**Background**

A glazing service company builds its own site equipment. Its crews set large panes on building sites and inside finished buildings. They need a battery-powered, tracked vacuum lifter that one operator controls while walking beside it.

**Goals**

- Lift panes of up to 800 kg close to the machine.
- Raise a 250 kg pane until its middle is 4.75 m above the floor, and hold panes upright up to 4.1 m.
- Hold 250 kg at least 2 m beyond anything that stands on the floor.
- Turn a pane 90° either way in its own plane, even when it was picked up 100 mm off centre. Turn a 400 kg pane 30° to either side.
- At full forward reach, shift the pane 400 mm to either side without driving.
- Travel empty at 0.4 m/s and climb 10° ramps.
- Give one hour of pump running per charge. Recharge within 12 hours from a 230 V, 16 A IEC 60309 supply.

**Constraints**

- EN 13155: hold twice the pane's weight. Losing one vacuum line or the power must not drop the glass.
- Parked length up to 3.1 m and mass up to 1,900 kg. With the suction head off, it passes an opening 1.0 m wide.
- Anything taken off by hand to lighten the machine weighs at most 25 kg, the reference mass of ISO 11228-1.
- Works outdoors in rain, and indoors without exhaust or marks on finished floors.
- Depots replace wear parts without cutting or welding.
- 40 machines a year, at a build cost of about €45,000 each. Dedicated tooling is limited to €10,000 in all.
- The maker is a steel fabrication and turning shop. Its deburring drum takes pieces up to 300 mm long; longer edges are dressed by hand.

# The design

**What the glass asks of the machine**

1. **Two load cases size it.** An 800 kg pane weighs 7.85 kN. With the boom in and level, the glass is 2.31 m ahead of the boom pivot, which makes 18.1 kN m. With the boom fully out it is 4.41 m ahead, and 250 kg makes 10.8 kN m. Strength follows from the first case and stability from the second.

2. **A telescopic boom, not a mast.** A mast lifts straight up, but it would have to carry the glass on 2 m arms to reach over an obstacle. A boom on a column gives height and forward reach with the same parts.

**Reaching far from a short machine**

3. **Three stages of 700 mm.** The outer tube is only 1,245 mm long, to keep the parked length down. At full stroke the first stage still has 395 mm between the centres of its front and rear pads. Two stages of 1,050 mm in the same tube would leave 45 mm.

4. **Folded boom tubes.** Stock rectangular tubes do not nest with the gaps that the pads need, and drawn sections need dies that the tooling budget excludes. Each tube is two folded shells of 6 mm S355, seam welded. The outer one is 138 x 164 mm and the innermost 78 x 104 mm. Chamfered lower corners centre each stage on its acetal pads. The seams lie clear of the pads. The innermost floor is too narrow to fold from both sides, so that tube's seams are in its walls.

5. **One cylinder per stage.** A single cylinder with chains would run all stages out together, so the thinnest would be out under heavy loads. Three 45/25 cylinders with sequence valves run stages 1, 2 and 3 in turn. Pushing out at 70° with 660 kg takes about 9 kN for the weight and an estimated 8 kN for drag. Each gives 1,590 mm² x 17.5 MPa x 0.95 = 26 kN.

6. **Two lift cylinders beside the column.** One cylinder of equal area would stand where the hoses climb. Two of 55 mm bore act 282 mm from the pivot with the boom level: 2 x 2,376 mm² x 25 MPa x 0.282 m x 0.95 = 31.8 kN m. The pane and an estimated 5 kN m of boom and head need 23. Electric screws of the 15 kN class would have to number six.

**Not tipping over**

7. **Ballast in hand-sized plates.** There are 14 large plates of 23 kg and 22 small ones of about 8.5 kg, roughly 510 kg in all. They hang on bars, two through the column and one behind it. A cast block would need a pattern and a hoist.

8. **Two front legs.** On the tracks alone the machine tips about the idlers, 0.54 m ahead of mid-track. There 250 kg at full reach makes 7.7 kN m, against 6.6 from the ballast. With the feet down, the line moves to 1.19 m, and the figures become 6.1 against 9.9. Boom, head and chassis are not counted in either. Electric actuators set each foot lightly, to 800 N, and their brakes then hold.

9. **A load limiter.** It allows 800 kg with the boom in and 300 kg at full run-out on the feet. Until the operator confirms dry glass, it allows no more than 370 kg.

**Aiming the pane**

10. **A column that swings ±7°.** Steering the tracks for the last few millimetres would scuff a finished floor. At full reach 7° moves the pane 526 mm. The slewing ring is rated at 35 kN m; the 800 kg pane puts 17.4 kN m on it with the boom level.

11. **Tilt through a rocker and a link.** The head must turn through 140°, over which a cylinder acting directly on it would come near dead centre. With the rocker, an 80/30 cylinder keeps an effective lever of 69 mm or more: 4,320 mm² x 25 MPa x 0.069 m x 0.95 = 7.1 kN m. An upright 800 kg pane with its head needs about 6.7.

12. **Slew and rotation are bought units.** The slew actuator turns ±40°. The rotator gives 1,200 N m, enough for an upright 800 kg pane held 150 mm off centre.

**Holding the pane**

13. **Eight 300 mm cups.** At 0.7 bar, a 290 mm sealed diameter and an assumed friction of 0.5, a cup holds 2.3 kN on an upright pane. Six cups would hold 1.8 times 800 kg; eight hold 2.4 times.

14. **Two vacuum circuits feed alternate cups.** Each has its own pump, tank and non-return valve. The suck and release valves stay as set without current. Each cup floats 8 mm on a ball-ended stem, which takes the pane's weight.

**Power, oil and wiring**

15. **One 3 kW motor and two pumps.** Travel needs flow and lifting needs pressure: 26 l/min at 60 bar is 2.6 kW, and 6 l/min at 250 bar is 2.5 kW. One shared pump set serves the cost aim better than a large drive on every axis. Four 6 V, 240 Ah lead batteries lie low between the tracks.

16. **Routing.** Hoses and cables climb the column, loop under the boom's tail and run forward to two energy chains. The emergency stop cuts the oil valves and main contactor. The vacuum board is fed ahead of that contactor and stays live.

**How the shop makes it**

- *Structure:* S355 plate, laser cut, folded and welded. The two 30 mm plates at the slewing ring are plasma cut, and their seats are milled after welding.
- *Pivots:* bores are finished in line after welding. Most moving pivots have PTFE-lined bushes, which need no grease.
- *Pins:* turned from quenched and tempered 42CrMo4 bar and zinc plated. Caps or spring pins hold them in, so they draw out at a depot.
- *Edges:* broken 0.3 mm where a hand meets them, in the drum up to 300 mm.
- *Pads:* milled acetal. Stainless shims under all but the roof pads take up 1 mm of folding and welding scatter either way.
- *Hood:* ASA, vacuum formed over one raised tool; an injection mould would exceed the tooling budget.
- *Ballast:* laser-cut S235, galvanised.

**Order of assembly**

1. Weld the chassis; fit idlers, rollers, batteries and vacuum units.
2. Bolt on the support frame; pin its legs and actuators.
3. Bolt the ring under the column, lower both onto the deck and screw them down from below. Only then fit the lift cylinders, wheel motors and tracks.
4. Fit out the rear box and add the controls.
5. Pin on the outer boom. For each stage, fit its cylinder and front pads, slide it in, then push in its bottom pads from the tail.
6. Lay the chains and pipes; add linkage, head and cup frame.
7. Fit the hood and hang the ballast last.

For service, the idler draws back 35 mm to free the track. Side, roof and front pads need the stage drawn out.

**Check against the brief**

- 800 kg close in: lift at up to 77% and tilt at 95% of rating. The tilt's margin isn't sure: the head's weight is estimated, and a thick pane lengthens the lever. Weigh the head, and fit a larger cylinder if it falls short. Strength to be tested; the boom shells are estimated at 230 MPa against a yield of 355, and the fatigue of their welds has to be worked out.
- 4.75 m: met, but only with the pane leaning back about 10°. Upright, its middle reaches 4.61 m, so the 4.1 m target is met.
- 250 kg at 2 m: the cups reach 2.44 m beyond the feet. Stability to be worked out for the whole machine, then tested at 1.25 times the load.
- Turning in plane: met, ±180°; 800 kg held 100 mm off centre takes 785 of the rotator's 1,200 N m. Side turn: met, 40° with 400 kg; 800 kg is limited to 20°.
- Side shift: met, 526 mm.
- One operator walking beside: the radio receiver is drawn; the hand set isn't in the model yet and has to be chosen.
- Travel: met, about 0.47 m/s on 26 l/min. Ramp: to be tested; 5.6 kN of pull at 60 bar, before losses, faces 2.7 kN from the slope plus the tracks' drag.
- One hour of pumping: missed at full load. 240 Ah / 160 A is 1.5 h nominal, but lead batteries rated over 20 h last about 20 h x (12 / 160)^1.2 = 0.9 h. A 200 Ah lithium iron phosphate set, with a charger to match, gives 200 / 160 = 1.25 h; it costs more, and being lighter it needs the stability worked out again; to be tested. Charging takes 8 h at 30 A plus the taper, or 6.7 h with the new set; to be tested.
- Twice the weight: met by calculation on dry glass with both circuits; friction to be tested. Missed on wet glass for panes over 370 kg: at a handbook friction of 0.2, eight cups hold 2.36 x 0.2 / 0.5 = 0.94 times 800 kg, which is twice the weight of 0.94 x 800 / 2 = 376 kg. The limiter therefore stops at 370 kg until the operator confirms dry glass; heavier panes are dried first, and wait while it rains. Wet friction is to be tested too, and may lower this limit.
- One vacuum line lost: to be tested, on dry glass and on wet. By calculation the other circuit still holds 1.18 times 800 kg on dry glass, but only 1.18 x 0.2 / 0.5 = 0.47 times on wet. It keeps the factor of two only up to 470 kg on dry glass, and up to 0.47 x 800 / 2 = 188 kg on wet. Panes over 470 kg, or over 185 kg when wet, need slings, and the limiter stops the lift until they are confirmed. The slings aren't in the model yet, and whether they will do is a question to the buyer that is still open.
- Power lost: valves, tanks and non-return valves keep the vacuum, and holding valves keep the cylinders in place; holding time to be tested.
- Length: met, 2.79 m. Mass: estimated at 1,570 kg, to be weighed. Opening: met, 888 mm over the ballast bars.
- Hand-carried plates: met, 23 kg.
- Rain: missed at the hood, which has an open notch for the lift cylinders, close to the charger and the vacuum pumps. It needs a flexible apron, whose shape has to be worked out for the column's swing and the cylinders' lean. The control boxes and their cable entries are sealed. Rain would run into the rear box's vents, so a folded rain hood reaches 30 mm out over them on each side; to be tested. Exhaust: met, with batteries. Floor marks: met when driving, on non-marking belts; missed under the steel feet, which need mats on a finished floor until each has a screwed-on, non-marking pad. The pad has to be worked out with the foot's tilt, so that neither steel nor screws meet the floor as the leg comes down.
- Wear parts: met; they are screwed, pinned, pressed or slid in.
- Cost: not costed, neither the €45,000 build nor the €10,000 of tooling; quotes are needed for both, with the hood's tool and the lugs' welding mandrel. Folded tubes, plate ballast and the shared pump set serve it.
- Only the limiter prevents tipping combinations; nothing mechanical does. There is no rear support. Each of its two channels must be shown to stop such moves with the other failed.

**To be done next**

The model that follows has none of this yet; all three points hold up its release.

1. Prove the limiter against a single failure, and its wet-glass limits by test.
2. Close the hood's notch against rain.
3. Change the batteries, sole the feet and settle the slings with the buyer.

design.py (build123d, millimetres) builds the pieces and their assembly, and ends with product, the parts list, where each made piece names the folder of its shop programs. Its other words: bodies: what moves as one, the first standing still; joins: how the copies of a body hold; joints: a tree, each at 0 in the pose drawn; loops: pins that close a linkage; couples: gears, screws, belts and cables; rolls: how it runs on the floor; springs: their two ends; cables: drawn only; order: each copy with the way it comes from, and how far; show: about six seconds of the product at work; along: threaded on before the wire is fixed; carries: the load of its use; yearly: how many are made in a year; spec: the ratings, loads, sizes and flows of such a product; drives: what moves each axis; tools: tool points with their payload. Part 1 of 6:

FILE: design.py
"""Tracked glass handling robot: 800 kg, 4.75 m, eight cups on two vacuum circuits."""

import math
from collections import namedtuple

from build123d import *


# x runs rearward from the middle of the tracks; the cups are at the front.
# Outlines list their corners: (x, y), (x, y, corner radius), or Around(x, y, radius) for a round end about that centre.
Around = namedtuple("Around", "x y r")
FRONT, REAR, LEFT, RIGHT, DOWN, UP = (-1, 0, 0), (1, 0, 0), (0, -1, 0), (0, 1, 0), (0, 0, -1), (0, 0, 1)
SIDES = (-1, 1)

# ---- Fits and fasteners
CLEAR = {3: 3.4, 4: 4.5, 5: 5.5, 6: 6.6, 8: 9, 10: 11, 12: 13.5, 16: 17.5}
PITCH = {3: 0.5, 4: 0.7, 5: 0.8, 6: 1, 8: 1.25, 10: 1.5, 12: 1.75, 16: 2, 22: 1.5, 35: 1.5}
CUT_PLAY = 0.3  # pin or boss in a laser-cut hole
TORCH_PLAY = 1  # spigot in a plasma-cut hole
PIN_PLAY = 0.06  # pin in its bush
END_PLAY = 0.5  # under a pin's cap
FORK_PLAY = 0.75  # under both head and cap where the pin floats in a fork of thick plates, whose width scatters by 1 mm either way
PIN_HEAD, PIN_CAP, PIN_THREAD = 4, 5, 10
PIN_FLAT, KEEPER_BAR, KEEPER_L, KEEPER_PLAY = 3, 6, 20, 0.5  # a flat on the head lies against a welded keeper, so the pin turns only in its bush
SHIM_BORE, SHIM_D, SHIM_T = 13, 37, 1  # shims fill the play that a welded fork needs; their thickness is picked at assembly
DOWEL_D, DOWEL_L, DOWEL_PRESS, DOWEL_THREAD = 12, 30, 0.02, (6, 12)  # ISO 8735, m6 in H7, with the pulling thread outward
LEAD_IN = 1
EDGE_BREAK = 0.3  # on cut edges that a hand meets: tumbled on small pieces; on large ones milled, or drawn and brushed at the bench
Bearing = namedtuple("Bearing", "d w shoulder inner")
BEARING_BORE, ROLLER_BEARING, IDLER_BEARING = 25, Bearing(52, 15, 42, 33.6), Bearing(62, 17, 52, 36.6)  # 6205-2RS and 6305-2RS
SEAT_PRESS, AXLE_PLAY, BUSH_PRESS, PLASTIC_PRESS, RUBBER_PRESS = 0.02, 0.02, 0.04, 0.1, 0.4  # on the diameter; seats N7, axles g6

# ---- Tracks: rubber, 180 x 72 x 42
TRACK_W, TRACK_PITCH, TRACK_LINKS, TRACK_Y = 180, 72, 42, 305
WHEEL_X, WHEEL_Z, WHEEL_R = 540, 157, 120
TREAD_H, TREAD_SHOULDER, GUIDE_H, GUIDE_Y = 14, (25, 6), 27, (14, 40)
SPROCKET_TEETH, SPROCKET_T, SPROCKET_TIP = 12, 20, 136
HUB_D, HUB_CIRCLE, HUB_SCREWS = 128, 156, 9
WHEEL_MOTOR_D, WHEEL_MOTOR_CIRCLE, WHEEL_MOTOR_SCREWS = 125, 152, 6
FRAME_X, FRAME_Z, FRAME_W, FRAME_T, FRAME_END_T = (-570, 394), (70, 232), 150, 6, 6
FRAME_IN = FRAME_W - 2 * FRAME_T
ROLLER_XS, ROLLER_R, ROLLER_WAIST, SPACER_L = (-185, 62, 322), 55, (24, 88), 5
ROLLER_Z = WHEEL_Z - WHEEL_R + ROLLER_R
ROLLER_L = FRAME_IN - 2 * SHIM_T - 2 * SPACER_L
SPACER_D, SPACER_BORE = 32, 26  # rings outside the bearings and the tube between them
IDLER_T, IDLER_HUB_D = 25, 78
FORK_T, FORK_H, FORK_W, FORK_X, FORK_BACK_T = 10, 60, 135, (-565, -415), 25
IDLER_HUB_L = FORK_W - 2 * FORK_T - 2 * SPACER_L - 1
AXLE_SCREW = (5, 12)  # a set screw in the end of each fork arm holds the axle
FORK_OUT, FORK_BACK, IDLER_WAY_X = 8, 35, -395  # grease moves the idler out to take up the belt, and is let off to shed it
RECOIL_KN, RECOIL = 20, 6  # the springs' preload lies over twice the sprocket's peak pull, and their travel frees less belt than a tooth is high
LUG_WAY_Y, LUG_WAY_X, LUG_WAY_Z = 46, -535, (100, 230)  # the belt's lugs pass the roof's front and the frame's end here
GUIDE_BAR, GUIDE_BAR_L = 10, 180
ABUTMENT_X, ABUTMENT_T, ROLLER_BORE, AXLE_BORE = -260, 10, 34, 12.5
HATCH_X, HATCH_L, HATCH_Z, HATCH_T, HATCH_SCREWS = -160, 156, 174, 2, ((-66, 186), (66, 186))
HATCH_WINDOW, HATCH_WINDOW_Z, GREASE_ARM, GREASE_LEAN = (104, 26), 190, (36, 64), 27  # the grease valve looks out through the side wall

# ---- Chassis
CHASSIS_Y, CHASSIS_T, CHASSIS_TOP, FLOOR_Z, FLOOR_T = 190, 10, 272, 155, 6
FLOOR_TOP = FLOOR_Z + FLOOR_T
NOSE_X, NOSE_T, BULKHEAD_X, BULKHEAD_T, DECK_END, DECK_T = -675, 20, 420, 10, 784, 30
DECK_TOP = CHASSIS_TOP - 3
GUARD_X, GUARD_Y, GUARD_T, GUARD_PLAY, GUARD_SCREWS = 50, (40, 184), 6, 3, ((73, 172), (129, 172))  # x from the swing axis
TIE_EYE = (-753, 277)
MOTOR_ROUND_R, MOTOR_ROUND_BACK = 110, 20  # the rim under and behind the wheel motor carries the column's moment; the sprocket and the track hide it
TAIL_ROOT_R = 90  # the tail, which holds the slewing ring down, leaves the motor's round on one long radius behind the sprocket
CHASSIS_SIDE = [(-680, FLOOR_Z, 10), (-200, FLOOR_Z, 200), (100, FRAME_Z[0], 200), Around(WHEEL_X + MOTOR_ROUND_BACK, WHEEL_Z, MOTOR_ROUND_R), (690, 204, TAIL_ROOT_R), (837, 245, 4), (837, CHASSIS_TOP, 4), (-712, CHASSIS_TOP, 8), Around(*TIE_EYE, 32), (-760, 215, 80)]
BEAM_XS, BEAM_W, BEAM_H, BEAM_WALL = (-300, 225), 100, 60, 5
BEAM_L, BEAM_Z = 2 * TRACK_Y - FRAME_W, FLOOR_Z - BEAM_H / 2
LEAD_WAYS = [(s * 45, 215) for s in SIDES]  # to the support actuators
ISOLATOR_AT, ISOLATOR_FEET, ISOLATOR_NECK, ISOLATOR_STUDS = (0, 215), ((0, -34), (0, 34)), (24, 41), (14, 38)  # y and z; its key is between the supports

# ---- Hood
HOOD_X, HOOD_Y, HOOD_WALL, HOOD_DRAFT, HOOD_SHOULDER, HOOD_CORNER = (-686, 438), 207, 3, 3, 20, 36
HOOD_TOP = [(-720, 335), (-660, 392), (-600, 436), (-500, 487), (-400, 518), (-300, 537), (-200, 551), (0, 570), (200, 584), (400, 595), (560, 602)]  # along the shoulder
HOOD_CROWN, HOOD_WING_X, HOOD_WING_IN, HOOD_RIM = 12, 340, 10, CHASSIS_TOP + 0.3
HOOD_CREASES, HOOD_STEP = ((300, 330), (328, 410)), (3, 10)  # heights at the nose and at the tail
HOOD_NOTCH_X, HOOD_NOTCH_Y, HOOD_NOTCH_R = 296, 166, 15
HOOD_SCREWS, HOOD_TAB_T, HOOD_WASHER = ((-608, 370), (-482, 370)), 6, (18, 1.6)
HOOD_REST_X = 150

# ---- Under the hood
BATTERY, BATTERY_XS, BATTERY_Y = (260, 180, 275), (-381, -114), 93  # 6 V 240 Ah, case GC2
STRAP_XS, STRAP_W, STRAP_T, STRAP_ROD_L, BATTERY_FRAME_T = (-528, 33), 40, 6, 300, 5
BATTERY_POLE, FOOT_T = 95, 4
CONTACTOR_AT, CONTACTOR_FEET, CONTACTOR_STUDS = (-595, 0), ((0, -100), (0, 100)), ((-68, 80), (-32, 80), (20, 40), (70, 40))
FUSE_X, FUSE_YS, EARTH_AT = 38, (12, 36, 60, -50), (335, -60)  # minus, control, charger and supports
CHARGER_AT, CHARGER_FEET = (175, 0), ((-112, 0), (112, 0))
PUMP_AT, PUMP_FEET = (225, 130), ((-62, 0), (62, 0))
RESERVE_AT, RESERVE_FEET = (88, 122), ((-42, -46), (42, 46))

# ---- Front supports
LEG_Y, LEG_T, LEG_W, TOWER_W, LEG_PIN_D = 150, 8, 52, 70, 25
TOWER_PIN, LEG_HINGE, LEG_PIN, FOOT_PIN = (-733, 540), (-902, 222), (-1062, 235), (-1230, 177)
LEG_UP, LEG_DOWN, LEG_SET = 40, 34, 21  # at LEG_SET the foot is on level ground, and at LEG_DOWN 60 below it
ACTUATOR_TUBE_X, ACTUATOR_CAP_L, ACTUATOR_ROD_D, ACTUATOR_NUT_D = (85, 305), 26, 30, 38
SUPPORT_T, SUPPORT_Z = 15, (FLOOR_Z, 270)
SUPPORT_X = NOSE_X - SUPPORT_T
SUPPORT_SCREWS = [(y, z) for y in (-LEG_Y, -90, 90, LEG_Y) for z in (180, 250)]  # M16, class 10.9 at 280 N m: 105 kN of preload against 56 kN in the worst
TOWER = [(SUPPORT_X, 165), Around(-733, 560, 43), (-803, 340, 70), Around(*LEG_HINGE, 38)]
TOWER_HOLES = ((-862, 228), (-803, 216))
LEG = [Around(*LEG_HINGE, 40), Around(*LEG_PIN, 33), (-1140, 205, 120), Around(*FOOT_PIN, 28), (-1040, 156, 400)]
LEG_BOSS_D, LEG_BUSH_D = 40, 28
FOOT_D, FOOT_DROP, FOOT_SWING = 130, 54, (-23, 119)

# ---- Column
SWING_X, SWING = 620, 7
RING_BORE, RING_RACE, RING_D, RING_H, RING_STEP = 145, 220, 300, 50, 6  # four-point ball slewing ring 145 x 300 x 50
DECK_CIRCLE, RING_CIRCLE, RING_SCREWS, RING_THREAD, RING_SINK = 175, 270, 16, 32, (20, 15)  # M16 into the inner ring, M12 through the outer
CABLE_WAY, BASE_WAY, KEY_WAY, BASE_THREAD = 120, 100, 12, (19, 23)  # a key reaches the column screws through the deck
SEAT_DEPTH, SEAT_PLAY, SEAT_RELIEF = 2, 0.2, 3  # both seats are milled after welding, flat to 0.1, and centre the ring
DECK_DRAINS, BASE_DRAINS, DRAIN_D = [[(u * x, s * y) for u in SIDES for s in SIDES] for x, y in ((145, 100), (135, 100))] + [9]  # they also take the mill's clamping screws
SWING_STUD, SWING_POST, STUD_TOP = (212, 150), (212, -95), 308  # the swing cylinder lies across behind the ring; x from the swing axis
SWING_BARREL_D, SWING_BARREL_L, SWING_BORE, SWING_ROD_D, SWING_EYE = 50, 160, 40, 20, (56, 22, 25)
STUD_D, STUD_SHOULDER, STUD_CONE, STUD_SPIGOT = 60, 34, 5, (45, 24)  # the stud stands on the deck and the post hangs from the column base
POST_FOOT = STUD_TOP - SWING_EYE[1] - END_PLAY
RING_FOOT = DECK_TOP - SEAT_DEPTH
BASE_X, BASE_Y, BASE_T, BASE_HALF = (445, 790), 140, 30, RING_D / 2 + 10
BASE_LOW = RING_FOOT + RING_H - SEAT_DEPTH
BASE_TOP = BASE_LOW + BASE_T
PIVOT, LIFT_FOOT = (711, 1128), (333, 250)
COLUMN_Y, COLUMN_T, COLUMN_WEB_T = 52, 12, 10
COLUMN_OUT = COLUMN_Y + COLUMN_T
WALL_X, WALL_T = 765, 8
COLUMN_FRONT = ((512, 560), (652, 1045))
COLUMN_BACK = ((761, 965), (753, 1078))
COLUMN_SIDE = [Around(*LIFT_FOOT, 42), (405, 240, 12), (405, 305, 12), (BASE_X[0], BASE_LOW), (BASE_X[0], BASE_TOP), (WALL_X, BASE_TOP), (WALL_X, 695), (735, 730, 20), (730, 850, 60), COLUMN_BACK[0], COLUMN_BACK[1], Around(*PIVOT, 44), COLUMN_FRONT[1], COLUMN_FRONT[0], (360, 430, 60)]
PIVOT_PIN_D, PIVOT_BOSS_D, PIVOT_BUSH_D, PIVOT_BOSS_L = 40, 66, 44, 136
LIFT_PIN_D, LIFT_BOSS_D, LIFT_Y, LIFT_EYE_W, LIFT_BARREL_L = 35, 56, 102, 40, 492
LIFT_LOCK_D, LIFT_LOCK_L = 8, 55  # a spring pin holds each lift pin in its boss
STUB_IN, STUB_LOCK_Y = 21, 36  # each cylinder stands on a stub of its own, which leaves the boss before it meets the chassis side
LIFT_BARREL_D, LIFT_BORE, LIFT_ROD_D, LIFT_GUARD_D = 63, 55, 35, 38
CLIP_AT, CLIP_LEAN, INLET_EARTH = (605, 650), 22, (0, 38)  # for the mains lead

# ---- Ballast
BALLAST_T, SMALL_PLATES, LARGE_PLATES, BALLAST_CHEEK_T = 15, 11, 7, 10  # a large plate weighs 23 kg
BALLAST_BARS, LOW_BAR, BALLAST_BAR_D, LINCH_D = ((724, 543), (686, 489)), (951, 222), 30, 6.5
BALLAST_MID = BASE_Y + SMALL_PLATES * BALLAST_T
BALLAST_OUT = BALLAST_MID + LARGE_PLATES * BALLAST_T
BALLAST_WASHER, BALLAST_WASHERS = (31, 40, 4), 4  # washers are left out as zinc and plate tolerance thicken the stack
BAR_COLLAR_D, BAR_COLLAR_L, BAR_COLLAR_SCREWS = 64, 15, ((-16, 19), (16, 19))  # screwed inside the left cheek and hanger: the bars stay while the plates are hung
BALLAST_CHEEK = [(452, BASE_TOP), (WALL_X, BASE_TOP), (WALL_X, 698), (552, 698, 10)]
SMALL_PLATE = [(500, 385, 10), (763, 385, 10), (763, 685, 10), (741, 700, 10), (562, 692, 10), (478, 420, 10)]
LARGE_PLATE = [(487, 390, 10), (640, 372, 300), (765, 322, 300), Around(*LOW_BAR, 38), (1143, 284, 12), (1177, 600, 12), (548, 603, 10), (476, 420, 10)]
HAND_HOLE, SMALL_HAND_HOLE, LARGE_HAND_HOLE = (114, 28), (664, 652), (907, 562)

# ---- Rear box
BOX_END, BOX_Y, BOX_TOP, BOX_T, TRAY_T, TRAY_LIP = 1060, 298, 715, 2, 6, 55
BOX_IN = BOX_Y - BOX_T - 3
LINCH_Y = BALLAST_OUT + BALLAST_WASHERS * BALLAST_WASHER[2] + 4
TRAY_TOP, BOX_FRONT, HANGER_END = BASE_TOP + TRAY_T, WALL_X + WALL_T, 1000
HANGER = [(BOX_FRONT, BASE_TOP), Around(*LOW_BAR, 34), (HANGER_END, BASE_TOP), (HANGER_END, 372), (800, 560, 8), (BOX_FRONT, 560)]
BOX_VENTS, BOX_VENT = ((823, 620), (932, 622)), (125, 22)
RAIN_HOOD_X, RAIN_HOOD_L, RAIN_HOOD_Z, RAIN_HOOD_OUT = 890, 240, (630, 685, 705), 28  # it ends above the ballast, so that air gets out between them
BOX_RAIL = (25, 8)
BOX_SCREWS = [(x, y) for x in (WALL_X + WALL_T + 13, BOX_END - 30) for y in (-250, 250)]
POWER_PACK_AT, POWER_PACK_FEET = (955, -90), [(x, y) for x in (-40, 40) for y in (-180, 185)]
OIL_TANK_AT, OIL_TANK_FEET = (902, 195), ((-93, 0), (93, 0))
VALVE_BANK_AT, VALVE_BANK_FEET = (-170, 620), ((-100, 0), (100, 0))  # y and z on the wall
MOTOR_CONTROL_AT, MOTOR_CONTROL_FEET = (35, 610), ((0, -78), (0, 78))
VALVE_SECTIONS, MOTOR_CONTROL_STUDS = range(-70, 71, 35), range(-36, 37, 24)
WALL_WAY = (-50, 50, 355, 517)  # y and z of the way for hoses
RACK_X, RACK_W, RACK_POST, RACK_T, RACK_BOLTS = 1020, 40, 62, 4, (18, 45)
RACK_BOLT_X, RACK_FEET, REST_T, REST_HOLES = 8, ((-5, -10), (-5, 10)), 6, ((0, -31), (0, 31))
RACK_CHEEK = [(-36, 3, 3), (22, 3, 3), (22, 20), (85, 40, 90), (128, 72, 4), (96, 98), (14, 125, 6), (8, 150, 3), (-28, 150, 3), (-38, 100, 60)]
RACK_ARMS, RACK_ARM_L, RACK_ARM_H = ((-12, 105, 14), (92, 62, 36)), 82, 30  # x, z and lean

# ---- Controls on the column
SWITCH_BOX_AT, SWITCH_BOX_FEET = (695, 963), ((0, -62), (0, 62))
PANEL_AT, PANEL_LEAN, PANEL, PANEL_WALL, PANEL_CHAMFER, PANEL_SCREWS = (660, 803), 13, (120, 90, 120), 3, 28, ((-22, -18), (38, -24))
STOP_AT, START_AT, KEY_AT, BEACON_AT, BUTTON_HOLE = (-35, 40), (-20, 88), (15, 70), (-20, 80), 22.5  # along the panel, and out from the column
SOCKET_AT = (2, 90)  # up the rear wall, and out from the column
SWITCH_LEAD, SWITCH_WAY = (35, 26), 10
LID_SCREWS = ((-22, 2), (18, 2))
CONTACT_BLOCK, CONTACT_GAP = (30, 40, 36), 9  # it ends 45 behind the face of the panel
CONTROL_AT, CONTROL, CONTROL_BACK_T, CONTROL_COVER_T = (672, 846), (255, 172, 71.5), 6, 1.5
GASKET_W, GASKET_T, GASKET_SQUEEZED, AERIAL_D, AERIAL_Z, AERIAL_WAY = 5, 3, 2, 8, 32, (16, 42)
CONTROL_MOUNTS, CONTROL_COVER_SCREWS = ((-25, -68), (25, 68)), ((-114, -70), (114, 70))
LOOM_X, LOOM_WAY, LOOM_PITCH, ENTRY_WALL, ENTRY_PRESS = 17, (32, 94), (13, 12), 4, 1.2
LOOM = ({0: 6, 1: 9, 2: 5, 3: 7, 4: 6, 5: 5, 6: 7}, {0: 5, 3: 6, 5: 6, 6: 6})  # row and diameter of each lead of the controller and of the vacuum board
PANEL_LEADS, MAINS_LEADS = ((0, 5, 6), (0, -5, 5)), ((0, 0, 8), (8, 0, 3))  # place and diameter in their entries
RECEIVER_AT, RECEIVER_FEET = (74, 0), ((0, -68), (0, 68))
BOARD_AT, BOARD, BOARD_HOLES, BOARD_LIFT = (-55, 0), (110, 120, 1.6), [(x, y) for x in (-50, 50) for y in (-55, 55)], 8
POWER_PLUGS, SIGNAL_PLUGS, ENABLE_PLUG, POWER_PLUG_Y, SIGNAL_PLUG_Y = [14 * k - 35 for k in range(6)], (-15, 15), 36, 50, -50
INLET_FEET = ((-42, 0), (42, 0))

# ---- Boom: x and z from its pivot
BOOM_ANGLE, BOOM_LOW, BOOM_HIGH, STROKE = 2.5, -20, 70, 700
Section = namedtuple("Section", "front rear bottom top half chamfer screws")
OUTER = Section(-1040, 205, 89, 253, 69, 32, ((-1003, 203), (-1012, 152)))
FIRST = Section(-1125, 200, 100, 244, 59, 28, ((-1090, 200), (-1080, 158)))
SECOND = Section(-1210, 195, 111, 235, 49, 24, ((-1178, 199), (-1168, 166)))
THIRD = Section(-1302, 190, 122, 226, 39, 20, ())
SHELL_T, SHELL_R = 6, 8
THIRD_SEAM = 182  # the third stage's floor is too narrow to fold from both sides; its seams lie in its walls, between the guide screws
COLLAR_L, COLLAR_T, COLLAR_UP, BAND_T, LUG_FOOT_T = 80, 20, 4, 6, 12
GUIDE_SCREW_L, GUIDE_PLAY, COLLAR_NIPPLE = 40, 0.2, (-1113, 180)
# The pads run beside the corners, clear of both seams. Shims under the side, bottom and front pads take up 1 mm of folding and welding either way.
PAD_L, PAD_W, PAD_IN, PAD_SPIGOT, PAD_SPIGOT_XS, PAD_PLAY = 140, 18, 75, 10, (-45, 45), 0.3
FRONT_PAD_W, FRONT_SPIGOT, FRONT_SPIGOT_XS = 22, 14, (16, 42, 68)  # they stand 5 mm in the wall, and bear the 8 kN drag of a sliding stage at 39 MPa
PAD_PIN_HEAD, PAD_PIN_TIP = 14, 5
TOP_GAP = OUTER.top - SHELL_T - FIRST.top
CHAMFER_GAP = round((OUTER.half - FIRST.half + FIRST.bottom - OUTER.bottom + FIRST.chamfer - OUTER.chamfer) * math.sqrt(0.5) - SHELL_T, 1)
DOUBLER_X, DOUBLER_T = (-680, -340), 8  # backs the outer roof where the first stage's pads bear hardest
HOSE_GUIDE, HOSE_GUIDE_T = ((-42, 57), 7), 8  # over the pivot: its inner edge, the floor of the hoses' way, and its width
LIFT_PIN, CHEEK_T, CHEEK_RING_T = (-281, 25), 12, 8
CHEEK_OUT = OUTER.half + CHEEK_T
BOOM_CHEEK = [Around(0, 0, 43), (-22, 158, 10), (-554, 158, 10), (-554, 115, 10), (-312, -16, 30)]
SADDLE_X, SADDLE_Y, SADDLE_T = (-573, -400), 60, 20
MANUAL_AT, MANUAL_FEET = (-480, 12), ((0, -48), (0, 48))
RAM_YS, RAM_Z, RAM_D, RAM_L, RAM_NOSE, RAM_LUG_T = (54, -14, -82), 300, 55, 915, 35, 25
RAM_BORE, RAM_ROD_D, RAM_HEAD, RAM_PORTS, RAM_PORT_UP = 45, 25, (28, 32, 44), (47, 69), 31
RAM_NUT, RAM_NUT_SLOT, RAM_WASHER, RAM_KEYWAY = (52, 8), (5, 2), (44, 57, 1.25), (6, 2.5)  # KM7 and MB7, DIN 981 and DIN 5406
RAM_X, RAM_STEP = -975, OUTER.front - FIRST.front
CHAIN_Y, CHAIN_W, CHAIN_H, CHAIN_PITCH = -142, 50, 34, 46
Chain = namedtuple("Chain", "start bend low radius end")
LONG_CHAIN, SHORT_CHAIN = Chain(-812, 277, 223, 80, (-695, 284)), Chain(-1102, -458, 346, 66, (-860, 444))
CHAIN_FEET, CHAIN_FOOT_T, CHAIN_THREAD = ((-30, -11), (-30, 11)), 4, 4
CHAIN_END, CHAIN_END_SCREWS = (43.4, 30, 46), ((-36, 4), (-52, 4))
TROUGH_W, TROUGH_H, TROUGH_T = 66, 22, 4
LONG_TROUGH_X, SHORT_TROUGH_X, TROUGH_LUG_XS, TROUGH_LUG_T = (-855, 177), (-1170, -675), (-786, 9), 10
PIPE_Y, PIPE_PITCH, PIPE_D, PIPE_NUT, TUBES_Y = -149, 29, 12, 22, -92  # the fittings are ISO 8434-1, 12 L
PIPE_YS = [PIPE_Y + s * PIPE_PITCH / 2 for s in SIDES]
UNION_STAGGER, ELBOW_STAGGER = 48, 20  # no two nuts stand side by side, so a spanner reaches each
PIPE_XS = [(-915 - n * ELBOW_STAGGER, 80 + n * UNION_STAGGER) for n in (0, 1)]  # the elbow's corner and the union's mouth, outer pipe first
ARM_PIPE_XS = [(-1178 - n * UNION_STAGGER, -980 - n * UNION_STAGGER) for n in (0, 1)]  # the mouths of both fittings
PIPE_CLAMP, CLAMP_COVER_T, CLAMP_SEAT, CLAMP_BOLT, ARM_CLAMP_X = (30, 53, 26), 2, (45, 54, 8), 8, -1100  # DIN 3015-3, size 2
PIPE_Z, ARM_PIPE_Z = [chain.low - CHAIN_H / 2 - TROUGH_T - CLAMP_SEAT[2] - PIPE_CLAMP[2] / 2 for chain in (LONG_CHAIN, SHORT_CHAIN)]
PIPE_WALL, PIPE_RETURN_Z, ELBOW_L, ELBOW_STOP, SWEEP_R, SWEEP_L = 1.5, 234, 36, 14, 15, 47
UNION_L, HOSE_TAIL_L, NUT_L, PIPE_SOCKET, HOSE_SOCKET, FERRULE_D = 80, 60, 15, 18, 28, 16
TIE_XS, TIE_LOOP, BUNDLE_LOOP = (-690, -330, -115), (18, 59), (35, 18)
HOSE_WAY, HOSE_WAY_Z = 28, 182
CHAIN_ARM, CHAIN_ARM_WALL, CHAIN_ARM_END, CHAIN_ARM_L = (50, 60), 3, -716, 150
TAIL_TAB_L, TAIL_TAB_LEAN, TAIL_TAB_T = 66, 35, 6

# ---- Boom nose and tilt linkage, in the boom's x and z
TILT_PIN, ROCKER_PIN, TILT_RAM_PIN = (-1535, 135), (-1335, 158), (-805, 412)
NOSE_PLATE_T, HEAD_PIN_D, HEAD_BOSS_D, HEAD_BUSH_D = 15, 30, 50, 34
PACKER_T, PACKER_Z = 10, (148, 212)  # packers set the nose plates apart for the tilt cylinder
BRIDGE_X, BRIDGE_T, BRIDGE_SLOT = (-1380, -1222), 10, (-1282, -1246, 20)  # two bridges take the moment from roof and floor into the nose plates
NOSE_IN = THIRD.half + PACKER_T
NOSE_OUT, NOSE_END = NOSE_IN + NOSE_PLATE_T, SECOND.front - 4
FORK_IN, FORK_PLATE_T = NOSE_OUT + 1, 20
NOSE_LOW, NOSE_ROOT_R = 118, 150  # the gooseneck leaves the nose on one long radius
NOSE_PLATE = [Around(*TILT_PIN, 42), (-1470, 126, 40), (-1390, NOSE_LOW, 200), (NOSE_END, NOSE_LOW, 6), (NOSE_END, 238, NOSE_ROOT_R), (-1174, 372, 50), Around(*TILT_RAM_PIN, 36), (-1215, 445, 40), (-1302, 292, 200), (-1390, 242, 150)]
ROCKER_LINK, ROCKER_RAM, LINK_L, LINK_T, LINK_Y = 266, 329, 258, 12, 35
ROCKER_TIE, ROCKER_TIE_D = 180, 30  # makes one weldment of the two plates
TILT_BARREL_L, TILT_GLAND, TILT_BARREL_D, TILT_BORE, TILT_ROD_D = 440, (60, 34), 92, 80, 30
VALVE_SHELF_X, VALVE_SHELF_Z, VALVE_SHELF_OUT, VALVE_SHELF_T = (-1150, -880), (424, 464), CHAIN_W / 2 - CHAIN_Y, 3
HEAD_VALVES_AT, HEAD_VALVES_FEET = (-1007, -116), ((-50, 0), (50, 0))

# ---- Head: x and z from the tilt pin
HEAD_ANGLE, HEAD_UP, HEAD_DOWN, HEAD_SLEW = 1.5, 60, 80, 40
CRANK_PIN, CARRIER_X, HEAD_PLATE_T, HEAD_Z = (-73, 103), -135, 15, (-57, 127)
CARRIER_CHEEK = [Around(0, 0, 66), Around(*CRANK_PIN, 34), (CARRIER_X, 112), (CARRIER_X, HEAD_Z[0]), (-80, -67, 60)]
SLEW_X, SLEW_D, SLEW_RACK, HITCH_X = -215, 108, (-272, 55), -330
SLEW_SHAFT_D, SLEW_CIRCLE, SLEW_SCREWS = 92, 70, 8
SLEW_VALVE_YS, SLEW_VALVE_TOP = (76, 98), 175
SLEW_BOW_L, SLEW_BOW_Y, SLEW_BOW_ZS = 100, 190, (240, 228)  # the slew hoses lie in a bow on the far side, which pays out as the head tilts down
HITCH_SCREWS = [(y, z) for y in (-38, 38) for z in (-22, 92)]
HITCH_Y, HITCH_T, HITCH_SIDE_T = 58, 12, 10
HITCH_IN = HITCH_Y + HITCH_T + SHIM_T
HITCH_OUT = HITCH_IN + HITCH_SIDE_T
HITCH_PINS, HITCH_BOLTS, SENSOR_AT = ((-420, 103), (-420, -66)), ((-372, 70), (-372, -33)), (-408, 14)
AXIS_Z, RING_X, ROTATOR_RING_T, ROTATOR_D, ROTATOR_CIRCLE, ROTATOR_BODY_D = 20, -471, 12, 215, 185, 110
ROTATOR_X, ROTATOR_FLANGE_T, ROTATOR_SCREWS = RING_X - ROTATOR_RING_T, 14, 8
OUTPUT_X, OUTPUT_D, OUTPUT_CIRCLE, NECK_FLANGE_T = -556, 136, 110, 12
OUTPUT_FLANGE_T, OUTPUT_PILOT, PILOT_PLAY = 16.5, (40, 8), 0.05
DOWEL_SLIP = 0.1  # the dowel is pressed into the neck flange on the bench, and slips into the rotator's output

# ---- Cup frame
TUBE, TUBE_WALL, TUBE_R, SLEEVE, SLEEVE_WALL, SLEEVE_R = 60, 4, 8, 70, 4, 10
BAR_X, BAR_Y, BAR_L, CROSS_L, SLEEVE_L, BAR_SLEEVE_L = -650, 490, 1126, 1136, 66, 90
BAR_STOP, CROSS_STOP, BAR_BOLT_HOLE = BAR_L / 2 - 22, CROSS_L / 2 - 22, 13
CROSS_X = BAR_X - (TUBE + SLEEVE) / 2
DISC_D, DISC_T = 190, 12
NECK_L = OUTPUT_X - NECK_FLANGE_T - (CROSS_X + TUBE / 2 + DISC_T)
CUP_D, CUP_PITCH, CUP_H, CUP_BACK_X, CUP_STUD, CUP_PORT = 300, 330, 24, -750, 44, 92
CUP_PLATE, CUP_PLATE_T, CUP_STEM_D, CUP_BOSS_H = 112, 6, 20, 30
CUP_BALL_D, CUP_BALL_PLAY, CUP_BALL_IN, CUP_BALL_TIP, CUP_FLOAT, CUP_STUD_HOLE = 25, 0.1, 9, 9, 8, 11
CUP_PLATE_X = BAR_X - SLEEVE / 2 - CUP_PLATE_T
SPRING_D, SPRING_WIRE, SPRING_COILS, SPRING_FREE, SPRING_L = 15, 2, 15, 72, CUP_PLATE_X - CUP_BACK_X
CLAMP_BOSS_D, CLAMP_BOSS_L, CLAMP_SPIGOT = 22, 16, 15
MANIFOLD_L, MANIFOLD_FEET, COUPLING_YS, COUPLING_TOP = 140, ((0, -80), (0, 80)), (38, 60), 60

# ---- Pins: diameter, grip, head, and the play under head and cap
Pin = namedtuple("Pin", "d grip head head_play cap_play")
PINS = {
    "Pivot pin": Pin(PIVOT_PIN_D, 2 * (CHEEK_OUT + CHEEK_RING_T), 50, FORK_PLAY, FORK_PLAY),
    "Lift pin": Pin(LIFT_PIN_D, 2 * LIFT_Y + LIFT_EYE_W, 45, 0, END_PLAY),
    "Support pin": Pin(LEG_PIN_D, TOWER_W, 48, 0, END_PLAY),
    "Leg pin": Pin(LEG_PIN_D, LEG_W, 54, 0, END_PLAY),
    "Linkage pin": Pin(HEAD_PIN_D, 2 * (FORK_IN + FORK_PLATE_T), 40, FORK_PLAY, FORK_PLAY),
    "Tilt cylinder pin": Pin(HEAD_PIN_D, 2 * NOSE_OUT, 40, FORK_PLAY, FORK_PLAY),
    "Hitch pin": Pin(HEAD_PIN_D, 2 * HITCH_OUT, 40, 0, END_PLAY),
}

# ---- The limiter. It stops every move, on any axis, that would pass one of these limits, and lets the moves back run on
# The stages run out in the order 1, 2, 3 and come in 3, 2, 1, so the thinnest is out only when the chart allows least.
# The chart for the supports counts only while the load cells of both feet bear. Between two rows the longer one holds.
# The supports run down only empty, with the stages in and the boom under TRAVEL_BOOM, and each stops when its foot bears FOOT_PRELOAD.
# So they never jack the idlers off the ground, and the machine stands on both feet and on the whole length of both tracks.
# The machine stands with 1.25 times each load, and has 7 degrees or more to its rear tipping line and 4 to any other; the shells stay under 235 MPa.
# One vacuum circuit alone holds twice a pane of CIRCUIT_LOAD. With a heavier one the limiter stops the lift at the floor until the operator confirms
# that slings from the cross tube pass under the pane, as the second holding device of EN 13155.
LOAD_CHART = {0: (800, 800), 350: (660, 550), 700: (550, 400), 1050: (460, 300), 1400: (400, 235), 1750: (340, 190), 2100: (300, 160)}  # mm run out: kg on the supports, kg on the tracks
PAYLOAD, CIRCUIT_LOAD = max(LOAD_CHART[0]), 470
WET_LOAD, WET_CIRCUIT_LOAD = 370, 185  # they stand in for both until the operator confirms dry glass; a wet cup holds 0.4 of what a dry one does
FOOT_PRELOAD = 800  # N on each foot, by its actuator's load cell
ELEVATION_LIMIT = 90  # lift and tilt together: the cups look straight up at most
REAR_LIMIT = 0  # x: loaded or empty, the middle of the cups stays ahead of the middle of the tracks
SIDE_MOMENT_LIMIT = 1600  # N m of twist in the boom: 20 degrees of slew with 800 kg, all 40 with 400 kg
TRAVEL_BOOM, CREEP_SPEED = 20, 0.1  # the tracks run at full speed only empty, with the stages in and the boom under so many degrees; otherwise they creep, in m/s
SLOPE_LIMIT, RAMP_LIMIT = 2, 10  # degrees; the second holds only where full speed does


# ======== Sketch and feature helpers


def outline(*corners):
    """A face from corners, rounded corners and round ends."""
    if sum(a[0] * b[1] - a[1] * b[0] for a, b in zip(corners, corners[1:] + corners[:1])) < 0:
        corners = corners[::-1]
    centres = [Vector(c[0], c[1]) for c in corners]
    radii = [c.r if isinstance(c, Around) else 0 for c in corners]
    runs = []
    for k in range(len(corners)):
        a, b, n = centres[k - 1], centres[k], centres[k] - centres[k - 1]
        way = n.normalized().rotate(Axis.Z, math.degrees(math.asin((radii[k] - radii[k - 1]) / n.length)) * -1)
        out = Vector(way.Y, -way.X)
        runs.append([a + out * radii[k - 1], b + out * radii[k], way])
    arcs = []
    for k, corner in enumerate(corners):
        before, after = runs[k], runs[(k + 1) % len(runs)]
        if len(corner) == 3 and not radii[k]:
            back = corner[2] * math.tan(math.radians(before[2].get_angle(after[2])) / 2)
            before[1], after[0] = before[1] - before[2] * back, after[0] + after[2] * back
        arcs.append(Edge.make_tangent_arc(before[1], before[2], after[0]) if len(corner) == 3 else None)
    return Face(Wire([edge for run, arc in zip(runs, arcs) for edge in (Edge.make_line(run[0], run[1]), arc) if edge]))


def oblong(x0, x1, y0, y1, r=0):
    return outline(*[(x, y, r) if r else (x, y) for x, y in ((x0, y0), (x1, y0), (x1, y1), (x0, y1))])


def slot(a, b, width):
    return outline(Around(*a, width / 2), Around(*b, width / 2))


def folded(line, t, r):
    """The section of a folded sheet. The line is its outside, and turns left at each fold."""
    points = [Vector(*p) for p in line]
    ways = [(b - a).normalized() for a, b in zip(points, points[1:])]
    normals = [Vector(-w.Y, w.X) for w in ways]
    inside = [p + (a + b) * (t / (1 + a.dot(b))) for p, a, b in zip(points, normals[:1] + normals, normals + normals[-1:])]
    bent = lambda run, radius: [(p.X, p.Y, radius) if 0 < k < len(run) - 1 else (p.X, p.Y) for k, p in enumerate(run)]
    return outline(*bent(points, r + t), *bent(inside, r)[::-1])


def on(point, way):
    """A place whose z axis points that way."""
    return Location(Plane(point, x_dir=(0, 1, 0) if abs(way[0]) > 0.99 else Vector(1, 0, 0) - Vector(way) * way[0], z_dir=way))


def circle(d, count, start=0):
    return [(d / 2 * math.cos(a), d / 2 * math.sin(a)) for a in (math.radians(start + 360 * k / count) for k in range(count))]


def moved(points, at):
    return [(x + at[0], y + at[1]) for x, y in points]


def block(x0, x1, y0, y1, z0, z1, r=0, mode=Mode.ADD):
    extrude(Plane.XY.offset(z0) * oblong(x0, x1, y0, y1, r), z1 - z0, mode=mode)


def rod(start, way, d, length, mode=Mode.ADD):
    with Locations(on(start, way)):
        Cylinder(d / 2, length, align=(Align.CENTER, Align.CENTER, Align.MIN), mode=mode)


def bore(start, way, d, length):
    rod(start, way, d, length, Mode.SUBTRACT)


def holes(d, *points):
    with Locations(*points):
        Hole(d / 2)


def lathe(*profile, mode=Mode.ADD):
    """Revolves (radius, z) about z."""
    revolve(Plane.XZ * outline(*profile), Axis.Z, mode=mode)


def hexagon(across, z0, z1, mode=Mode.ADD):
    extrude(Plane.XY.offset(z0) * outline(*circle(across / math.cos(math.pi / 6), 6)), z1 - z0, mode=mode)


def square_tube(w, h, wall, r, z0, z1):
    block(-w / 2, w / 2, -h / 2, h / 2, z0, z1, r)
    block(wall - w / 2, w / 2 - wall, wall - h / 2, h / 2 - wall, z0, z1, r - wall, Mode.SUBTRACT)


def lining(way, depth, press=RUBBER_PRESS):
    """Rubber that lines a cable way from z = 0 down, with a lip on top."""
    with BuildPart() as part:
        extrude(Face(way.outer_wire().offset_2d(press / 2)), depth, dir=DOWN)
        extrude(Face(way.outer_wire().offset_2d(2.5)), 2, dir=UP)
        extrude(Face(way.outer_wire().offset_2d(-2)), depth + 2, both=True, mode=Mode.SUBTRACT)
    return part.part


def break_edges(part, t, edge):
    """Breaks the cut edges of a sheet on both its faces, but for its round holes. With no edge it stays the blank as cut."""
    if edge:
        narrow = lambda face: 2 * face.area / sum(side.length for side in face.edges()) < t
        rims, skins = [{side for face in part.faces() if narrow(face) == cut for side in face.edges()} for cut in (True, False)]
        chamfer([side for side in part.edges() if side in rims and side in skins and not side.is_closed], edge)


def foot_plate(feet, d, reach=10):
    """The base of a bought unit, with its screw holes."""
    xs, ys = [p[0] for p in feet], [p[1] for p in feet]
    block(min(xs) - reach, max(xs) + reach, min(ys) - reach, max(ys) + reach, 0, FOOT_T, 5)
    holes(CLEAR[d], *feet)


# ======== Linkage geometry


def turned(point, angle, about=(0, 0)):
    """Turns (x, z) about a point so that the front rises."""
    c, s, x, z = math.cos(math.radians(angle)), math.sin(math.radians(angle)), point[0] - about[0], point[1] - about[1]
    return about[0] + x * c + z * s, about[1] - x * s + z * c


def toward(a, b, y=0):
    """A place at a whose x axis points to b."""
    return Pos(a[0], y, a[1]) * Rot(0, -math.degrees(math.atan2(b[1] - a[1], b[0] - a[0])), 0)


def lift_pin(angle):
    return moved([turned(LIFT_PIN, angle)], PIVOT)[0]


def linkage(tilt):
    """The pins at the head's crank, at the rocker's link and at the rocker's end, with the head raised by tilt."""
    crank = moved([turned(CRANK_PIN, HEAD_ANGLE - BOOM_ANGLE + tilt)], TILT_PIN)[0]
    span = math.dist(crank, ROCKER_PIN)
    angle = math.degrees(math.acos((ROCKER_LINK**2 + span**2 - LINK_L**2) / (2 * ROCKER_LINK * span)))
    along = lambda r: turned([p + (c - p) * r / span for p, c in zip(ROCKER_PIN, crank)], angle, ROCKER_PIN)
    return crank, along(ROCKER_LINK), along(ROCKER_RAM)


LIFT_LENGTHS = [math.dist(LIFT_FOOT, lift_pin(a)) for a in (BOOM_LOW, BOOM_ANGLE, BOOM_HIGH)]
TILT_LENGTHS = [math.dist(TILT_RAM_PIN, linkage(a)[2]) for a in (HEAD_UP, 0, -HEAD_DOWN)]
LEG_LENGTHS = [math.dist(TOWER_PIN, turned(LEG_PIN, a, LEG_HINGE)) for a in (LEG_UP, 0, -LEG_DOWN)]
SWING_LENGTHS = [math.dist(SWING_STUD, turned(SWING_POST, a)) for a in (-SWING, 0, SWING)]
CRANK, ROCKER_MID, ROCKER_END = linkage(0)
BOOM = Pos(PIVOT[0], 0, PIVOT[1]) * Rot(0, BOOM_ANGLE, 0)
HEAD = BOOM * Pos(TILT_PIN[0], 0, TILT_PIN[1]) * Rot(0, HEAD_ANGLE - BOOM_ANGLE, 0)
RING_HOLES, DECK_HOLES = [circle(d, RING_SCREWS, 180 / RING_SCREWS) for d in (RING_CIRCLE, DECK_CIRCLE)]
HUB_HOLES, WHEEL_MOTOR_HOLES = circle(HUB_CIRCLE, HUB_SCREWS, 90), circle(WHEEL_MOTOR_CIRCLE, WHEEL_MOTOR_SCREWS)
ROTATOR_HOLES, OUTPUT_HOLES = circle(ROTATOR_CIRCLE, ROTATOR_SCREWS, 22.5), circle(OUTPUT_CIRCLE, ROTATOR_SCREWS, 22.5)
SLEW_DOWELS, OUTPUT_DOWELS = circle(SLEW_CIRCLE, 2, 90), circle(OUTPUT_CIRCLE, 1)
SLEW_HOLES = [p for k, p in enumerate(circle(SLEW_CIRCLE, SLEW_SCREWS)) if k % 4 != 2]
CUP_STUDS = [(x * CUP_STUD, y * CUP_STUD) for x in SIDES for y in SIDES]
PANEL_HOLES = [turned(moved([p], PANEL_AT)[0], PANEL_LEAN, PANEL_AT) for p in PANEL_SCREWS]


# ======== Standard parts


def cap_screw(d, length):
    head, key = {3: (5.5, 2.5), 4: (7, 3), 6: (10, 5), 8: (13, 6), 10: (16, 8), 12: (18, 10), 16: (24, 14)}[d]
    with BuildPart() as part:
        lathe((0, -length), (d * 0.44, -length), (d / 2, d * 0.06 - length), (d / 2, 0), (head / 2, 0), (head / 2, d * 0.9), (head / 2 - d * 0.1, d), (0, d))
        hexagon(key, d * 0.45, d, Mode.SUBTRACT)
    return part.part


def button_screw(d, length):
    head, key = {4: (7.6, 2.5), 5: (9.5, 3), 6: (10.5, 4), 8: (14, 5), 10: (17.5, 6)}[d]
    with BuildPart() as part:
        lathe((0, -length), (d * 0.44, -length), (d / 2, d * 0.06 - length), (d / 2, 0), (head / 2, 0), (head / 2, d * 0.1), (head * 0.39, d * 0.34), (d * 0.38, d * 0.55), (0, d * 0.55))
        hexagon(key, d * 0.2, d, Mode.SUBTRACT)
    return part.part


def countersunk_screw(d, length):
    with BuildPart() as part:
        lathe((0, -length), (d * 0.4, -length), (d / 2, d * 0.1 - length), (d / 2, -d * 0.62), (d * 1.12, 0), (0, 0))
        hexagon(d * 2 / 3, -d * 0.4, 0, Mode.SUBTRACT)
    return part.part


def hex_bolt(d, length):
    across, head = {8: (13, 5.3), 10: (16, 6.4), 12: (18, 7.5)}[d]
    with BuildPart() as part:
        lathe((0, -length), (d * 0.44, -length), (d / 2, d * 0.06 - length), (d / 2, 0), (0, 0))
        hexagon(across, 0, head)
    return part.part


def set_screw(d, length):
    with BuildPart() as part:
        lathe((0, -length), (d * 0.38, -length), (d / 2, d * 0.12 - length), (d / 2, 0), (0, 0))
        hexagon(d / 2, -d * 0.9, 0, Mode.SUBTRACT)
    return part.part


def nut(d, across, height):
    with BuildPart() as part:
        hexagon(across, 0, height)
        holes(d, (0, 0))
    return part.part


def make_strap_nut():
    with BuildPart() as part:
        hexagon(10, 0, 5.2)
        lathe((0, 5.2), (4.7, 5.2), (4, 7), (0, 7))  # nylon insert
        holes(6, (0, 0))
    return part.part


def make_bar_nut():
    with BuildPart() as part:
        hexagon(18, 0, 9.6)
        lathe((0, 9.6), (8.5, 9.6), (8.5, 24, 8.4), (0, 24))
        bore((0, 0, 0), UP, 12, 14.4)
    return part.part


def round_pin(d, length):
    with BuildPart() as part:
        rod((0, 0, 0), UP, d, length)
        chamfer(part.edges().filter_by(GeomType.CIRCLE), LEAD_IN)
    return part.part


def make_dowel():
    with BuildPart() as part:
        add(round_pin(DOWEL_D + DOWEL_PRESS, DOWEL_L))
        bore((0, 0, DOWEL_L), DOWN, *DOWEL_THREAD)
    return part.part


def make_lift_pin_lock():
    """Its slit is left out"""
    return round_pin(LIFT_LOCK_D + BUSH_PRESS, LIFT_LOCK_L)


def make_grease_nipple():
    with BuildPart() as part:
        lathe((0, -6), (3, -6), (3, 0), (2.5, 3), (2.5, 6), (3.2, 8), (2, 11), (0, 11))
        hexagon(9, 0, 3)
    return part.part


def make_earth_terminal():
    with BuildPart() as part:
        rod((0, 0, 0), DOWN, 6, 6)
        extrude(outline(Around(0, 0, 7), Around(16, 0, 4)), 2)  # ring lug on a toothed washer
        hexagon(10, 2, 7)
    return part.part


def make_cable_clip():
    reach = COLUMN_Y - 40
    with BuildPart() as part:
        rod((0, 0, 0), DOWN, 6, 8)
        hexagon(10, 0, reach - 5)
        rod((0, -6, reach), RIGHT, 13, 12)
        bore((0, -6, reach), RIGHT, 8, 12)
    return part.part


def ring(inside, outside, z0, z1):
    with BuildPart() as part:
        lathe((inside / 2, z0), (outside / 2, z0), (outside / 2, z1), (inside / 2, z1))
    return part.part


def make_strap_rod():
    with BuildPart() as part:
        rod((0, 0, 0), DOWN, 6, STRAP_ROD_L)
    return part.part


def make_guide_screw():
    with BuildPart() as part:
        rod((0, 0, 0), UP, 16, GUIDE_SCREW_L)
        hexagon(8, GUIDE_SCREW_L - 8, GUIDE_SCREW_L, Mode.SUBTRACT)
    return part.part


def standoff(d, across, length, stud):
    with BuildPart() as part:
        hexagon(across, 0, length)
        rod((0, 0, 0), DOWN, d, stud)
        bore((0, 0, length), DOWN, d, 2 * d)
    return part.part


def make_board_standoff():
    return standoff(3, 5.5, BOARD_LIFT, 5)


def make_panel_standoff():
    return standoff(6, 10, PANEL[2], 10)


def make_control_standoff():
    return standoff(6, 10, CONTROL[2] - CONTROL_COVER_T, CONTROL_BACK_T)


def make_hood_washer():
    return ring(6.4, HOOD_WASHER[0], 0, HOOD_WASHER[1])


WASHERS = {8: (8.4, 16, 1.6), 12: (13, 24, 2.5)}  # ISO 7089


def washer(inside, outside, t):
    return ring(inside, outside, 0, t)


def make_ballast_washer():
    return washer(*BALLAST_WASHER)


def make_shim_washer():
    return washer(SHIM_BORE, SHIM_D, SHIM_T)

def make_hose_bush():
    return lining(Face(Wire.make_circle(HOSE_WAY / 2)), TROUGH_LUG_T)


def make_lead_grommet():
    return lining(Face(Wire.make_circle(SWITCH_WAY / 2)), PANEL_WALL)


def make_base_edge_trim():
    return lining(Face(Wire.make_circle(BASE_WAY / 2)), BASE_T)


def make_wall_edge_trim():
    return lining(oblong(*WALL_WAY, 10), WALL_T)


def entry_seal(way, depth, z, leads):
    """A lining that is closed by a wall at z, which grips each lead in a hole of its own."""
    with BuildPart() as part:
        add(lining(way, depth - LEAD_IN, ENTRY_PRESS))
        extrude(Pos(0, 0, z) * way, ENTRY_WALL, dir=DOWN)
        for x, y, d in leads:
            holes(d, (x, y))
    return part.part


def loom_hole(rank, row):
    return (rank - 0.5) * LOOM_PITCH[0], (row - 3) * LOOM_PITCH[1]


def make_loom_entry_seal():
    return entry_seal(loom_way(), CONTROL_BACK_T + COLUMN_T, -2, [(*loom_hole(rank, row), d) for rank, rows in enumerate(LOOM) for row, d in rows.items()])


def make_panel_entry_seal():
    return entry_seal(Face(Wire.make_circle(HOSE_WAY / 2)), COLUMN_T, -4, PANEL_LEADS)


def make_mains_entry_seal():
    return entry_seal(Face(Wire.make_circle(HOSE_WAY / 2)), COLUMN_WEB_T, -4, MAINS_LEADS)


# ======== Pins, caps and bosses


def headed_pin(d, length, head):
    r, end = (d - PIN_PLAY) / 2, -length
    lathe((0, 0), (r - LEAD_IN, 0), (r, -LEAD_IN), (r, end), (head / 2, end), (head / 2, end - PIN_HEAD + LEAD_IN), (head / 2 - LEAD_IN, end - PIN_HEAD), (0, end - PIN_HEAD))


def pin_thread():
    bore((0, 0, 0), DOWN, PIN_THREAD, 20)
    bore((0, 0, 0), DOWN, PIN_THREAD - PITCH[PIN_THREAD], 26)


def pin(d, grip, head, head_play, cap_play, cross_hole=0):
    """Hangs from z = 0, where its cap is screwed on. A flat on its head, or a cross hole, keeps it from turning."""
    end = -cap_play - grip - head_play
    with BuildPart() as part:
        headed_pin(d, -end, head)
        pin_thread()
        if cross_hole:
            bore((0, -d, -cap_play - grip / 2), RIGHT, cross_hole, 2 * d)
        else:
            block(-head, head, -head, PIN_FLAT - head / 2, end - PIN_HEAD, end, mode=Mode.SUBTRACT)
    return part.part


def make_pin_keeper():
    with BuildPart() as part:
        block(-KEEPER_BAR / 2, KEEPER_BAR / 2, -KEEPER_BAR / 2, KEEPER_BAR / 2, 0, KEEPER_L)
    return part.part


def cap(d):
    with BuildPart() as part:
        lathe((0, 0), (d / 2, 0), (d / 2, PIN_CAP - LEAD_IN), (d / 2 - LEAD_IN, PIN_CAP), (0, PIN_CAP))
        holes(CLEAR[PIN_THREAD], (0, 0))
    return part.part


def boss(inside, outside, length):
    """A tube about z = 0, with a lead-in at each mouth."""
    a, b, h = inside / 2, outside / 2, length / 2
    with BuildPart() as part:
        lathe((a, LEAD_IN - h), (a + LEAD_IN, -h), (b - LEAD_IN, -h), (b, LEAD_IN - h), (b, h - LEAD_IN), (b - LEAD_IN, h), (a + LEAD_IN, h), (a, h - LEAD_IN))
    return part.part


def make_pivot_pin():
    return pin(*PINS["Pivot pin"])


def make_lift_pin():
    return pin(*PINS["Lift pin"], LIFT_LOCK_D)


def make_lift_stub():
    d, grip, head, _, play = PINS["Lift pin"]
    with BuildPart() as part:
        headed_pin(d, grip / 2 - STUB_IN + play, head)
        bore((0, -d, STUB_IN - STUB_LOCK_Y), RIGHT, LIFT_LOCK_D, 2 * d)
    return part.part


def make_linkage_pin():
    return pin(*PINS["Linkage pin"])


def make_tilt_cylinder_pin():
    return pin(*PINS["Tilt cylinder pin"])


def make_hitch_pin():
    return pin(*PINS["Hitch pin"])


def make_support_pin():
    return pin(*PINS["Support pin"])


def make_leg_pin():
    return pin(*PINS["Leg pin"])


def make_large_pin_cap():
    return cap(47)


def make_small_pin_cap():
    return cap(38)


def make_pivot_boss():
    return boss(PIVOT_BUSH_D, PIVOT_BOSS_D, PIVOT_BOSS_L)


def lift_boss(*locks):
    with BuildPart() as part:
        add(boss(LIFT_PIN_D, LIFT_BOSS_D, 2 * CHEEK_OUT))
        for z in locks:
            bore((0, -LIFT_BOSS_D, z), RIGHT, LIFT_LOCK_D, 2 * LIFT_BOSS_D)
    return part.part


def make_lift_boss():
    return lift_boss(0)


def make_stub_boss():
    return lift_boss(-STUB_LOCK_Y, STUB_LOCK_Y)


def make_linkage_boss():
    return boss(HEAD_BUSH_D, HEAD_BOSS_D, 2 * NOSE_OUT)


def make_leg_boss():
    return boss(LEG_BUSH_D, LEG_BOSS_D, LEG_W)


# ======== Tracks and running gear


def along_track(links):
    """The place on the belt's inner face so many links on from the top of the sprocket; y points outward."""
    straight, bend = 2 * WHEEL_X / TRACK_PITCH, SPROCKET_TEETH / 2
    half, n = divmod(links, straight + bend)
    return Rot(0, 0, 180 * half) * (Pos(WHEEL_X, 0) * Rot(0, 0, -180 * n / bend) if n <= bend else Pos(WHEEL_X - (n - bend) * TRACK_PITCH, 0) * Rot(0, 0, 180)) * Pos(0, WHEEL_R)


def make_track():
    band = WHEEL_Z - WHEEL_R - TREAD_H
    loop = lambda r: outline(Around(-WHEEL_X, 0, r), Around(WHEEL_X, 0, r))
    pattern = lambda face, shift, z: [Pos(0, 0, z) * along_track(k + shift) * face for k in range(TRACK_LINKS)]
    sole = outline((-22, band - 4), (22, band - 4), (14, band + TREAD_H), (-14, band + TREAD_H))
    guide = outline((-16, 2), (16, 2), (9, -GUIDE_H), (-9, -GUIDE_H))
    pocket = outline((-20, -4), (20, -4), (11, 18), (-11, 18))
    with BuildPart() as part:
        extrude(loop(WHEEL_R + band), TRACK_W / 2, both=True)
        extrude(loop(WHEEL_R), TRACK_W / 2, both=True, mode=Mode.SUBTRACT)
        extrude(pattern(sole, 0, 4) + pattern(sole, 0.5, -TRACK_W / 2), TRACK_W / 2 - 4, dir=UP)  # staggered tread
        flank, drop = TREAD_SHOULDER
        loft([Pos(0, 0, z) * loop(WHEEL_Z + 1 - low) for z, low in ((-TRACK_W / 2, drop), (flank - TRACK_W / 2, 0), (TRACK_W / 2 - flank, 0), (TRACK_W / 2, drop))], ruled=True, mode=Mode.INTERSECT)
        extrude(pattern(guide, 0, GUIDE_Y[0]) + pattern(guide, 0, -GUIDE_Y[1]), GUIDE_Y[1] - GUIDE_Y[0], dir=UP)
        extrude(pattern(pocket, 0.5, 1 - GUIDE_Y[0]), 2 * GUIDE_Y[0] - 2, dir=UP, mode=Mode.SUBTRACT)  # the teeth drive between the steel inserts
    return part.part


def make_sprocket():
    with BuildPart() as part:
        with BuildSketch():
            Circle(WHEEL_R)
            with PolarLocations(0, SPROCKET_TEETH, 180 / SPROCKET_TEETH):
                add(outline((WHEEL_R - 6, -18), (SPROCKET_TIP, -8, 5), (SPROCKET_TIP, 8, 5), (WHEEL_R - 6, 18)))
        extrude(amount=SPROCKET_T)
        holes(HUB_D + CUT_PLAY, (0, 0))
        holes(CLEAR[10], *HUB_HOLES)
    return part.part


HUB_FACE = TRACK_Y - SPROCKET_T / 2 - CHASSIS_Y - CHASSIS_T


def make_wheel_motor_case():
    with BuildPart() as part:
        lathe((0, -125), (45, -125), (45, -70), (WHEEL_MOTOR_D / 2, -60), (WHEEL_MOTOR_D / 2, 0), (88, 0), (88, 18), (50, 18), (50, 70), (0, 70))
        for x, y in WHEEL_MOTOR_HOLES:
            bore((x, y, 0), UP, 10, 18)
    return part.part


def make_wheel_motor_hub():
    with BuildPart() as part:
        lathe((50.05, 18.2), (72, 18.2), (72, HUB_FACE - 16), (88, HUB_FACE - 16), (88, HUB_FACE), (HUB_D / 2, HUB_FACE), (HUB_D / 2, 172), (60, 176), (57, 176), (57, 180), (0, 180), (0, 70.2), (50.05, 70.2))
        for x, y in HUB_HOLES:
            bore((x, y, HUB_FACE), DOWN, 10, 16)
        for x, y in ((34, 22), (0, -40)):  # oil plugs
            rod((x, y, 180), UP, 16, 3)
    return part.part
